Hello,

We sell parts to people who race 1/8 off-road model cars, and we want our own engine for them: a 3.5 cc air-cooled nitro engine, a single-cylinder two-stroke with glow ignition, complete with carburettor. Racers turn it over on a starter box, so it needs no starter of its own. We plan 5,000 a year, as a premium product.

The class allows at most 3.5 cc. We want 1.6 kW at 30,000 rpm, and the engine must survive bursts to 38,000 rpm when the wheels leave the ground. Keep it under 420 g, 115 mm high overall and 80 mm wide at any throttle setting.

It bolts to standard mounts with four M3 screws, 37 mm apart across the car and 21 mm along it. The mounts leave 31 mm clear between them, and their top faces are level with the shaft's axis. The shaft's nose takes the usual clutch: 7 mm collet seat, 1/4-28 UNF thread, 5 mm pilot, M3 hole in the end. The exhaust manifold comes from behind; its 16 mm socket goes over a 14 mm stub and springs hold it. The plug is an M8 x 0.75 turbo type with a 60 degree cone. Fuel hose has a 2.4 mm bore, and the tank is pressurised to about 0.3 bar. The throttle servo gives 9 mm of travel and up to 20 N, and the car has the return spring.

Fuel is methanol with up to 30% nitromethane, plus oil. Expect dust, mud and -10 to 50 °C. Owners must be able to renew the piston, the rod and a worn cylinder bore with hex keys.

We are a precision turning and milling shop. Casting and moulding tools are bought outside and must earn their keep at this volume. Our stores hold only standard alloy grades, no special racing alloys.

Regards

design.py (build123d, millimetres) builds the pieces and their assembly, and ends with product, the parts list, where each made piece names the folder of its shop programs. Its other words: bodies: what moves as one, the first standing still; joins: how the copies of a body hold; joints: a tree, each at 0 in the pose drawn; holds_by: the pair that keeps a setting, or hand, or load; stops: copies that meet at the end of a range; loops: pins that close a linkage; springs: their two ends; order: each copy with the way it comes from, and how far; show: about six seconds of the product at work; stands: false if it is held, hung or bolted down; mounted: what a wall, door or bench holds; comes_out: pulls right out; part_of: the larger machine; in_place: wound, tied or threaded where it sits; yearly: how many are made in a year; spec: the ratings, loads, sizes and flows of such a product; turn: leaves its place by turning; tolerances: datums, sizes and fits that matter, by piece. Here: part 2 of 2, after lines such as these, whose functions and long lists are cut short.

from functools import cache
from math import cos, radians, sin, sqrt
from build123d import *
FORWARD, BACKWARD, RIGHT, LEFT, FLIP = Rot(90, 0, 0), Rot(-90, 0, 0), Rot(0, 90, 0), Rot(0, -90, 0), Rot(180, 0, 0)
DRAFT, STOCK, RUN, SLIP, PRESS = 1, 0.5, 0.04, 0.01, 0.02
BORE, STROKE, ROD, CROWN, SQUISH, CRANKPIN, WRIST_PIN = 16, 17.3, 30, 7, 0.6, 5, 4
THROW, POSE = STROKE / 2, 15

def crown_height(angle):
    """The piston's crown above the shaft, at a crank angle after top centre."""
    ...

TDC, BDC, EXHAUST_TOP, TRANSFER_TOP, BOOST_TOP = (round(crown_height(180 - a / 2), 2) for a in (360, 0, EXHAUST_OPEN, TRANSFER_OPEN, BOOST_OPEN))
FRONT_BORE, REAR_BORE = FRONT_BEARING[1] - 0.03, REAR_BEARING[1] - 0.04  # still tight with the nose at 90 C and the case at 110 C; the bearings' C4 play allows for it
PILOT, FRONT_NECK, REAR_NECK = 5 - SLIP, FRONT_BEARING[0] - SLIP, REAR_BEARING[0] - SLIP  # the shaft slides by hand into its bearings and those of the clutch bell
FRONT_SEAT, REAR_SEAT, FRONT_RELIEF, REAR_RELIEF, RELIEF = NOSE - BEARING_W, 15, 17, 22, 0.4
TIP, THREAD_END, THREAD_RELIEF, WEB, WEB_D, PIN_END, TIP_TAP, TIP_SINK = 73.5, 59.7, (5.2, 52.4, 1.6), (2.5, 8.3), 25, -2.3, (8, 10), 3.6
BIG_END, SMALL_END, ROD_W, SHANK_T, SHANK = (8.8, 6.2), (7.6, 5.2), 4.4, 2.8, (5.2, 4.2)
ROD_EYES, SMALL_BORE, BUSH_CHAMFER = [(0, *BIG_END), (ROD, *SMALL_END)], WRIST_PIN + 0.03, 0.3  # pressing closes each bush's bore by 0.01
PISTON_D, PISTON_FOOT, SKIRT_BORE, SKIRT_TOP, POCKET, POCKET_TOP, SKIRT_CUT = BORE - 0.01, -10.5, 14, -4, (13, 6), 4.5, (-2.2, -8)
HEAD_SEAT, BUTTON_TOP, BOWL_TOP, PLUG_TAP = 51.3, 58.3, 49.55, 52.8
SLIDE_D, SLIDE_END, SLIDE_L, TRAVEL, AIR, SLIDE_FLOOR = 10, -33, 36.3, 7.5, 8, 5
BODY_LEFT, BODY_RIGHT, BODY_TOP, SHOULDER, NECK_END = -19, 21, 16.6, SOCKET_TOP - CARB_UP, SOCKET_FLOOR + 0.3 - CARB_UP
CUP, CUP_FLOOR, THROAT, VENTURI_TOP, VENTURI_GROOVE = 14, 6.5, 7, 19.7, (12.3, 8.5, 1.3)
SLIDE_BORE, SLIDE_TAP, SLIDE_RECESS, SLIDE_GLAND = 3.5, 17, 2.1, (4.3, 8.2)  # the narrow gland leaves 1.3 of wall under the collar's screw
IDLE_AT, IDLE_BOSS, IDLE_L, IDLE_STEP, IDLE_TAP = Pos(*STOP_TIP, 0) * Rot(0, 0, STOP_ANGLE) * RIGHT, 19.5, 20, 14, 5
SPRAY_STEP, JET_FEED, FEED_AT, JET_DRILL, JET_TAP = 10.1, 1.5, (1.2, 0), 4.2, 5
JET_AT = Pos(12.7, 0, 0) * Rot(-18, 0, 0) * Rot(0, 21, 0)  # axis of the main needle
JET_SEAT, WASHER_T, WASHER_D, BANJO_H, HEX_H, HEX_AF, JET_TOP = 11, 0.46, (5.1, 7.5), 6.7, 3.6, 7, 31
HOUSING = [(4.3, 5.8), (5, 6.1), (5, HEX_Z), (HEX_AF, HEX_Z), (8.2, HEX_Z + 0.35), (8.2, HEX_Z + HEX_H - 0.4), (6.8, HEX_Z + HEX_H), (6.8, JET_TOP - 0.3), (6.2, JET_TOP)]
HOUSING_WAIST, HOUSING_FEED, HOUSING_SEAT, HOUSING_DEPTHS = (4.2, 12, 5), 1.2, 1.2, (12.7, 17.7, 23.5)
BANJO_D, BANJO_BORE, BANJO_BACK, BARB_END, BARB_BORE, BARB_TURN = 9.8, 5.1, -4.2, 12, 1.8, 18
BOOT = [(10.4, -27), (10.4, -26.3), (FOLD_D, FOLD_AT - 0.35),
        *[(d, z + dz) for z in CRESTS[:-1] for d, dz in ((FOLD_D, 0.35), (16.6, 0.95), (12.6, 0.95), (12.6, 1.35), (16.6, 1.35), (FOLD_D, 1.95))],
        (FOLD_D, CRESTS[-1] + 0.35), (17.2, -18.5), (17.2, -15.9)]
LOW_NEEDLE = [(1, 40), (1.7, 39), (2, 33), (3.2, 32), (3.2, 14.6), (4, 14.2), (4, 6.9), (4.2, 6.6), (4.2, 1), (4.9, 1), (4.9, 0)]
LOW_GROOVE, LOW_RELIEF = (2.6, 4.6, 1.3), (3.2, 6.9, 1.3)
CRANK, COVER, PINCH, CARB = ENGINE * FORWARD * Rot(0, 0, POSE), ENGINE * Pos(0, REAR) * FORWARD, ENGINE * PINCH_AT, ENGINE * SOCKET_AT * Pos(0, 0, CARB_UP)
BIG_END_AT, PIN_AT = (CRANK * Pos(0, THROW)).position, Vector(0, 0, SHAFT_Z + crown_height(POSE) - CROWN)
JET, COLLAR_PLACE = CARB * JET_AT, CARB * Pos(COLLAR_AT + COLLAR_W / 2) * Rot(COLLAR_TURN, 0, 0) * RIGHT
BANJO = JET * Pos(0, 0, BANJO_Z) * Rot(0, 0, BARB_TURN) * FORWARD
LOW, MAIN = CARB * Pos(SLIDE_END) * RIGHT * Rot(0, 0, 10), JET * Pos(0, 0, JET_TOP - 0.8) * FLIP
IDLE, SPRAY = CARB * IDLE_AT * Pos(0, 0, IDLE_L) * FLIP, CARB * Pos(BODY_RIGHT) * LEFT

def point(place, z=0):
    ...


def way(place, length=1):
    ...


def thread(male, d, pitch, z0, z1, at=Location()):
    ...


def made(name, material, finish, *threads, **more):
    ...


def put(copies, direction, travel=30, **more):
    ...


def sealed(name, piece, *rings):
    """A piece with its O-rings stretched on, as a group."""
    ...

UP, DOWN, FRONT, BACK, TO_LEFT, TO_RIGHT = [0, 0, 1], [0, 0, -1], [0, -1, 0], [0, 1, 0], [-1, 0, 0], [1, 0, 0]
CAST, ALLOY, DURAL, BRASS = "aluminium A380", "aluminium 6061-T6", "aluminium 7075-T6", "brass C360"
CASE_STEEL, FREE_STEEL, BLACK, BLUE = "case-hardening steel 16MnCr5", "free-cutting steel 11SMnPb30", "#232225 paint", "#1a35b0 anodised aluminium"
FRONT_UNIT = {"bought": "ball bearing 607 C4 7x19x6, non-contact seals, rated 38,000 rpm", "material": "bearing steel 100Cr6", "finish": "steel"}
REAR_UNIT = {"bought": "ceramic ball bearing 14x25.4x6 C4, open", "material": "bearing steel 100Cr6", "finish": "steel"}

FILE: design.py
SETTINGS = [("idle mixture", "slide", LOW, "Low-speed O-ring-1", "Slide-1", [-9000, 720], {}),  # shut two turns in
            ("main mixture", "case", MAIN, "Needle O-ring-2", "Needle housing-1", [-2880, 1080], {}),  # shut three turns in
            ("idle speed", "case", IDLE, "Needle O-ring-3", "Carburettor body-1", [-5400, 720], {"after": {"throttle": 1.2}}),
            ("middle mixture", "case", SPRAY, "Needle O-ring-4", "Carburettor body-1", [-3600, 540], {})]

product = {
    "name": "Model nitro engine, 3.5 cc",
    "yearly": 5000,
    "part_of": "1/8 model car",
    "stands": False,
    "mounted": ["Crankcase-1"],
    "pieces": {
        **made("Crankcase", CAST, BLACK), **made("Cooling head", ALLOY, BLUE),

        **made("Backplate", CAST, BLACK), **made("Head button", DURAL, "aluminium"),
        **made("Crankshaft", CASE_STEEL, "steel"), **made("Flow ramp", "silicone", "red rubber"), **made("Connecting rod", DURAL, "aluminium"),
        **made("Big end bush", "phosphor bronze", "bronze"), **made("Small end bush", "phosphor bronze", "bronze"),
        **made("Piston", CAST, "aluminium"),
        **made("Wrist pin", "bearing steel 100Cr6", "steel"), **made("Pin clip", "spring steel", "steel", flexible=True), **made("Liner", BRASS, "brass", inside="chrome"),
        **made("Head shim", "copper", "copper"), **made("Exhaust gasket", "silicone", "dark grey rubber"), **made("Bellows", "rubber NBR", "black rubber"),
        **made("Carburettor body", CAST, BLACK, thread(False, 4, 0.5, SLIDE_FLOOR, SPRAY_STEP - 0.3, RIGHT), thread(False, 3, 0.5, IDLE_TAP, IDLE_STEP - 0.6, IDLE_AT),
               thread(False, 5, 0.5, JET_TAP, JET_SEAT, JET_AT)),
        **made("Venturi", ALLOY, BLUE), **made("Slide", DURAL, "aluminium", thread(False, 4, 0.5, SLIDE_GLAND[1] + 0.1, SLIDE_TAP)),
        **made("Low-speed needle", "stainless steel 303", "steel", thread(True, 4, 0.5, sum(LOW_RELIEF[1:]), LOW_NEEDLE[5][1])), **made("Main needle", BRASS, "brass", thread(True, 3, 0.5, 5.7, 10.3)),
        **made("Idle screw", FREE_STEEL, "blackened steel", thread(True, 3, 0.5, 5.7, 13.5)), **made("Spray bar", BRASS, "brass", thread(True, 4, 0.5, 11.6, 15.6)),
        **made("Needle housing", BRASS, "brass", thread(True, 5, 0.5, HOUSING[1][1], HOUSING_WAIST[1]), thread(False, 3, 0.5, HOUSING_DEPTHS[1], HOUSING_DEPTHS[2] - 0.6)),
        **made("Fuel banjo", BRASS, "brass"), **made("Banjo washer", "aluminium 1050-H14", "aluminium"), **made("Throttle collar", CAST, BLACK),

        **made("Pinch sleeve", FREE_STEEL, "blackened steel"), **made("Pinch nut", FREE_STEEL, "blackened steel"),
        "Front bearing outer ring": FRONT_UNIT, "Front bearing inner ring": FRONT_UNIT, "Front bearing seal": {**FRONT_UNIT, "material": "rubber NBR", "finish": "#2458d0 plastic"},
        "Rear bearing outer ring": {**REAR_UNIT, "grams": 6}, "Rear bearing inner ring": {**REAR_UNIT, "grams": 4},
        "Glow plug": {"bought": "turbo glow plug M8x0.75, 1.5 V", "material": "steel C45", "finish": "steel", "grams": 4, "threads": [thread(True, 8, 0.75, PLUG_TAP + 1.2, BUTTON_TOP)]},
        "Head screw": {"bought": "ISO4762 M3x16"}, "Pinch screw": {"bought": "ISO4762 M3x16"}, "Backplate screw with thread lock": {"bought": "ISO4762 M2.5x8"},
        "Collar screw with thread lock": {"bought": "ISO4026 M3x4", "finish": "blackened steel"}, "Liner pin": {"bought": "ISO2338 2x5"},
        **{name: {"bought": f"ORING {size}", "material": "rubber FKM"}  # of the high-fluorine type that bears methanol
           for name, size in (("Backplate O-ring", "23.5x1.5"), ("Neck O-ring", "12x1"), ("Venturi O-ring", "12x1"), ("Needle O-ring", "3.2x1"), ("Low-speed O-ring", "2.5x1"))}},
    "bodies": {
        "case": ["Crankcase-1"],
        "crank": ["Crankshaft-1", "Flow ramp-1", "Front bearing inner ring-1", "Rear bearing inner ring-1"],
        "rod": ["Connecting rod-1", "Big end bush-1", "Small end bush-1"],
        "piston": ["Piston-1", "Wrist pin-1", "Pin clip-1", "Pin clip-2"],
        "slide": ["Slide-1", "Throttle collar-1", "Collar screw with thread lock-1"],
        "idle mixture": ["Low-speed needle-1", "Low-speed O-ring-1"],
        "main mixture": ["Main needle-1", "Needle O-ring-2"],
        "idle speed": ["Idle screw-1", "Needle O-ring-3"],
        "middle mixture": ["Spray bar-1", "Needle O-ring-4", "Needle O-ring-1"]},
    "joins": [
        # The outer rings are shrunk into the case at 180 C. The shaft slides into the inner rings, and the owner's flywheel nut clamps the front one.
        *[[f"{end} bearing outer ring-1", "Crankcase-1", "press"] for end in ("Front", "Rear")],
        *[[f"{end} end bush-1", "Connecting rod-1", "press"] for end in ("Big", "Small")],
        *[[f"Pin clip-{k}", "Piston-1", "snap"] for k in (1, 2)],
        *[[f"Pinch {piece}-1", "Carburettor body-1", "clamp"] for piece in ("sleeve", "nut")],
        ["Liner pin-1", "Crankcase-1", "press"],  # m6 in H7; the button above keeps it in when the case is hot
        ["Flow ramp-1", "Crankshaft-1", "glue"],  # the silicone is cast and cured in the shaft, not moulded apart
        ["Exhaust gasket-1", "Crankcase-1", "snap"], ["Bellows-1", "Carburettor body-1", "snap"],  # both are stretched into grooves
        ["Venturi O-ring-1", "Carburettor body-1", "press"]],  # the ring's friction holds the venturi until the air filter traps it
    "joints": [
        {"name": "crank", "type": "hinge", "on": "case", "moves": "crank", "at": point(CRANK, REAR_SEAT), "axis": FRONT, "holds_by": "load"},
        {"name": "big end", "type": "hinge", "on": "crank", "moves": "rod", "at": list(BIG_END_AT), "axis": FRONT},
        {"name": "piston", "type": "slide", "on": "case", "moves": "piston", "at": list(PIN_AT), "axis": UP, "range": [BDC - crown_height(POSE), TDC - crown_height(POSE)]},
        {"name": "throttle", "type": "slide", "on": "case", "moves": "slide", "at": point(CARB), "axis": TO_LEFT, "range": [0, TRAVEL],
         "holds_by": "hand"},  # the car's servo and return spring work it
        *[{"name": name, "type": "screw", "pitch": 0.5, "on": on, "moves": name, "at": point(place, 8), "axis": way(place), "range": turns, "holds_by": [seal, bore], "comes_out": True, **more}
          for name, on, place, seal, bore, turns, more in SETTINGS]],
    "loops": [{"between": ["rod", "piston"], "at": list(PIN_AT), "axis": FRONT}],
    "stops": [*[{"joint": "throttle", "at": end, "between": ["Slide-1", "Idle screw-1"]} for end in (0, TRAVEL)],
              {"joint": "main mixture", "at": 1080, "between": ["Main needle-1", "Needle housing-1"]},
              {"joint": "idle mixture", "at": 720, "between": ["Low-speed needle-1", "Spray bar-1"]},
              {"joint": "middle mixture", "at": 540, "between": ["Spray bar-1", "Carburettor body-1"]}],
    # The bellows is a dust boot that stretches with the slide, and no return spring
    "springs": [{"copy": "Bellows-1", "from": ["case", point(CARB * RIGHT, BOOT[-1][1])], "to": ["slide", point(CARB * RIGHT, BOOT[0][1])]}],
    "order": [
        {"put": ["Crankcase-1"]},
        put("Rear bearing outer ring-1, Rear bearing inner ring-1", BACK, 50),
        put("Front bearing outer ring-1, Front bearing seal-1, Front bearing inner ring-1", FRONT, 10),
        put("Liner pin-1", UP, 10),
        {"group": "crankshaft", "steps": [{"put": ["Crankshaft-1"]}, put("Flow ramp-1", BACK, 40)]}, put("@crankshaft", BACK, 110),
        {"group": "rod", "steps": [{"put": ["Connecting rod-1"]}, put("Big end bush-1, Small end bush-1", BACK, 10)]},
        {"group": "piston", "steps": [{"put": ["Piston-1"]}, {"put": ["Pin clip-1"], "in_place": "opened"}, put("@rod", DOWN, 20),
                                      put("Wrist pin-1", BACK, 20), {"put": ["Pin clip-2"], "in_place": "opened"}]},  # the clips are wound shut by their tangs to go in
        # Piston and rod go down the bore before the liner does, and the big end swings onto the crankpin near top centre.
        {"put": ["@piston"], "turn": {"at": [0, 0, BIG_END_AT.Z + 35], "axis": TO_RIGHT, "angle": 7.6}, "path": [[0, 0, 50]]},
        put("Liner-1", UP, 40),
        sealed("backplate", "Backplate-1", "Backplate O-ring-1"), put("@backplate", BACK), put(", ".join(f"Backplate screw with thread lock-{k}" for k in range(1, 5)), BACK),
        put("Head shim-1", UP, 10), put("Head button-1", UP, 10), put("Cooling head-1", UP), put(", ".join(f"Head screw-{k}" for k in range(1, 5)), UP, 55), put("Glow plug-1", UP, 45),
        {"group": "carburettor", "steps": [
            {"put": ["Carburettor body-1"]}, {"put": ["Neck O-ring-1"], "in_place": "opened"},
            sealed("spray bar", "Spray bar-1", "Needle O-ring-4", "Needle O-ring-1"), put("@spray bar", TO_RIGHT),
            put("Slide-1", TO_LEFT),
            sealed("low-speed needle", "Low-speed needle-1", "Low-speed O-ring-1"), put("@low-speed needle", TO_LEFT, 45),
            sealed("idle screw", "Idle screw-1", "Needle O-ring-3"), put("@idle screw", way(IDLE, -1)),
            put("Bellows-1", TO_LEFT),
            put("Throttle collar-1", TO_LEFT, 10), put("Collar screw with thread lock-1", way(COLLAR_PLACE * FORWARD), 10),
            *[put(copy, way(JET)) for copy in ("Banjo washer-1", "Fuel banjo-1", "Banjo washer-2", "Needle housing-1")],
            sealed("main needle", "Main needle-1", "Needle O-ring-2"), put("@main needle", way(JET)),
            sealed("venturi", "Venturi-1", "Venturi O-ring-1"), put("@venturi", way(CARB), 15)]},
        put("Pinch sleeve-1", TO_RIGHT), put("Pinch nut-1", TO_LEFT), put("@carburettor", way(CARB), 40), put("Pinch screw-1", TO_RIGHT),
        put("Exhaust gasket-1", BACK, 15)],
    "tolerances": {
        "Crankcase": {"features": [{"at": point(FORWARD, z), "d": d, "size": "JS6"} for d, z in ((FRONT_BORE, FRONT_SEAT + 3), (REAR_BORE, REAR_SEAT - 3))]},
        "Crankshaft": {"features": [{"at": [d / 2, 0, z], "size": "js5"} for d, z in ((PILOT, TIP - 5), (FRONT_NECK, FRONT_SEAT + 3), (REAR_NECK, REAR_SEAT - 3))]},
        "Connecting rod": {"features": [{"at": [0, y, 0], "d": bore, "size": "H6"} for y, _, bore in ROD_EYES]},
        **{f"{end} end bush": {"features": [{"at": [0, (d + PRESS) / 2, -1], "size": "js6"}]} for end, (_, d) in (("Big", BIG_END), ("Small", SMALL_END))},
        "Liner": {"features": [{"at": [BORE / 2, 0, TDC], "size": "JS6", "ra": 0.2}]},
        "Piston": {"features": [{"at": [PISTON_D / 2, 0, 0], "size": "js6"}]}},  # pistons and liners are then paired, to the band's play within 0.002
    "spec": {"size": [64, 105, 104], "grams": 380, "use": "vehicle, outdoor", "celsius": [-10, 50], "rpm": 34000,
             "mates": [["Crankshaft-1", "1/4-28"], ["Head button-1", "M8x0.75"]],
             "loads": [{"in": "Liner-1", "bar": 60}, {"on": "Piston-1", "newtons": 1200, "way": [0, 0, -1]}, {"joint": "crank", "newton_metres": 0.6}, {"joint": "throttle", "newtons": 20}],
             "flows": [{"of": "air", "bar": 0.3, "in": point(CARB, CUP_FLOOR + 2), "out": point(CARB, NECK_END + 2), "open": {"throttle": TRAVEL}, "bore": 6},
                       {"of": "methanol fuel", "bar": 0.3, "in": point(BANJO, BARB_END - 1), "out": point(CARB, NECK_END + 2), "open": {"throttle": TRAVEL},
                        "shut": {"main mixture": 1080}}]},
    "show": [{"move": {"crank": 360}, "seconds": 2, "steady": True}, {"move": {"crank": 1080, "throttle": TRAVEL}, "seconds": 1.5, "steady": True},
             {"move": {"crank": 2520}, "seconds": 1.5, "steady": True}, {"move": {"crank": 2880, "throttle": 0}, "seconds": 1, "steady": True}],
}
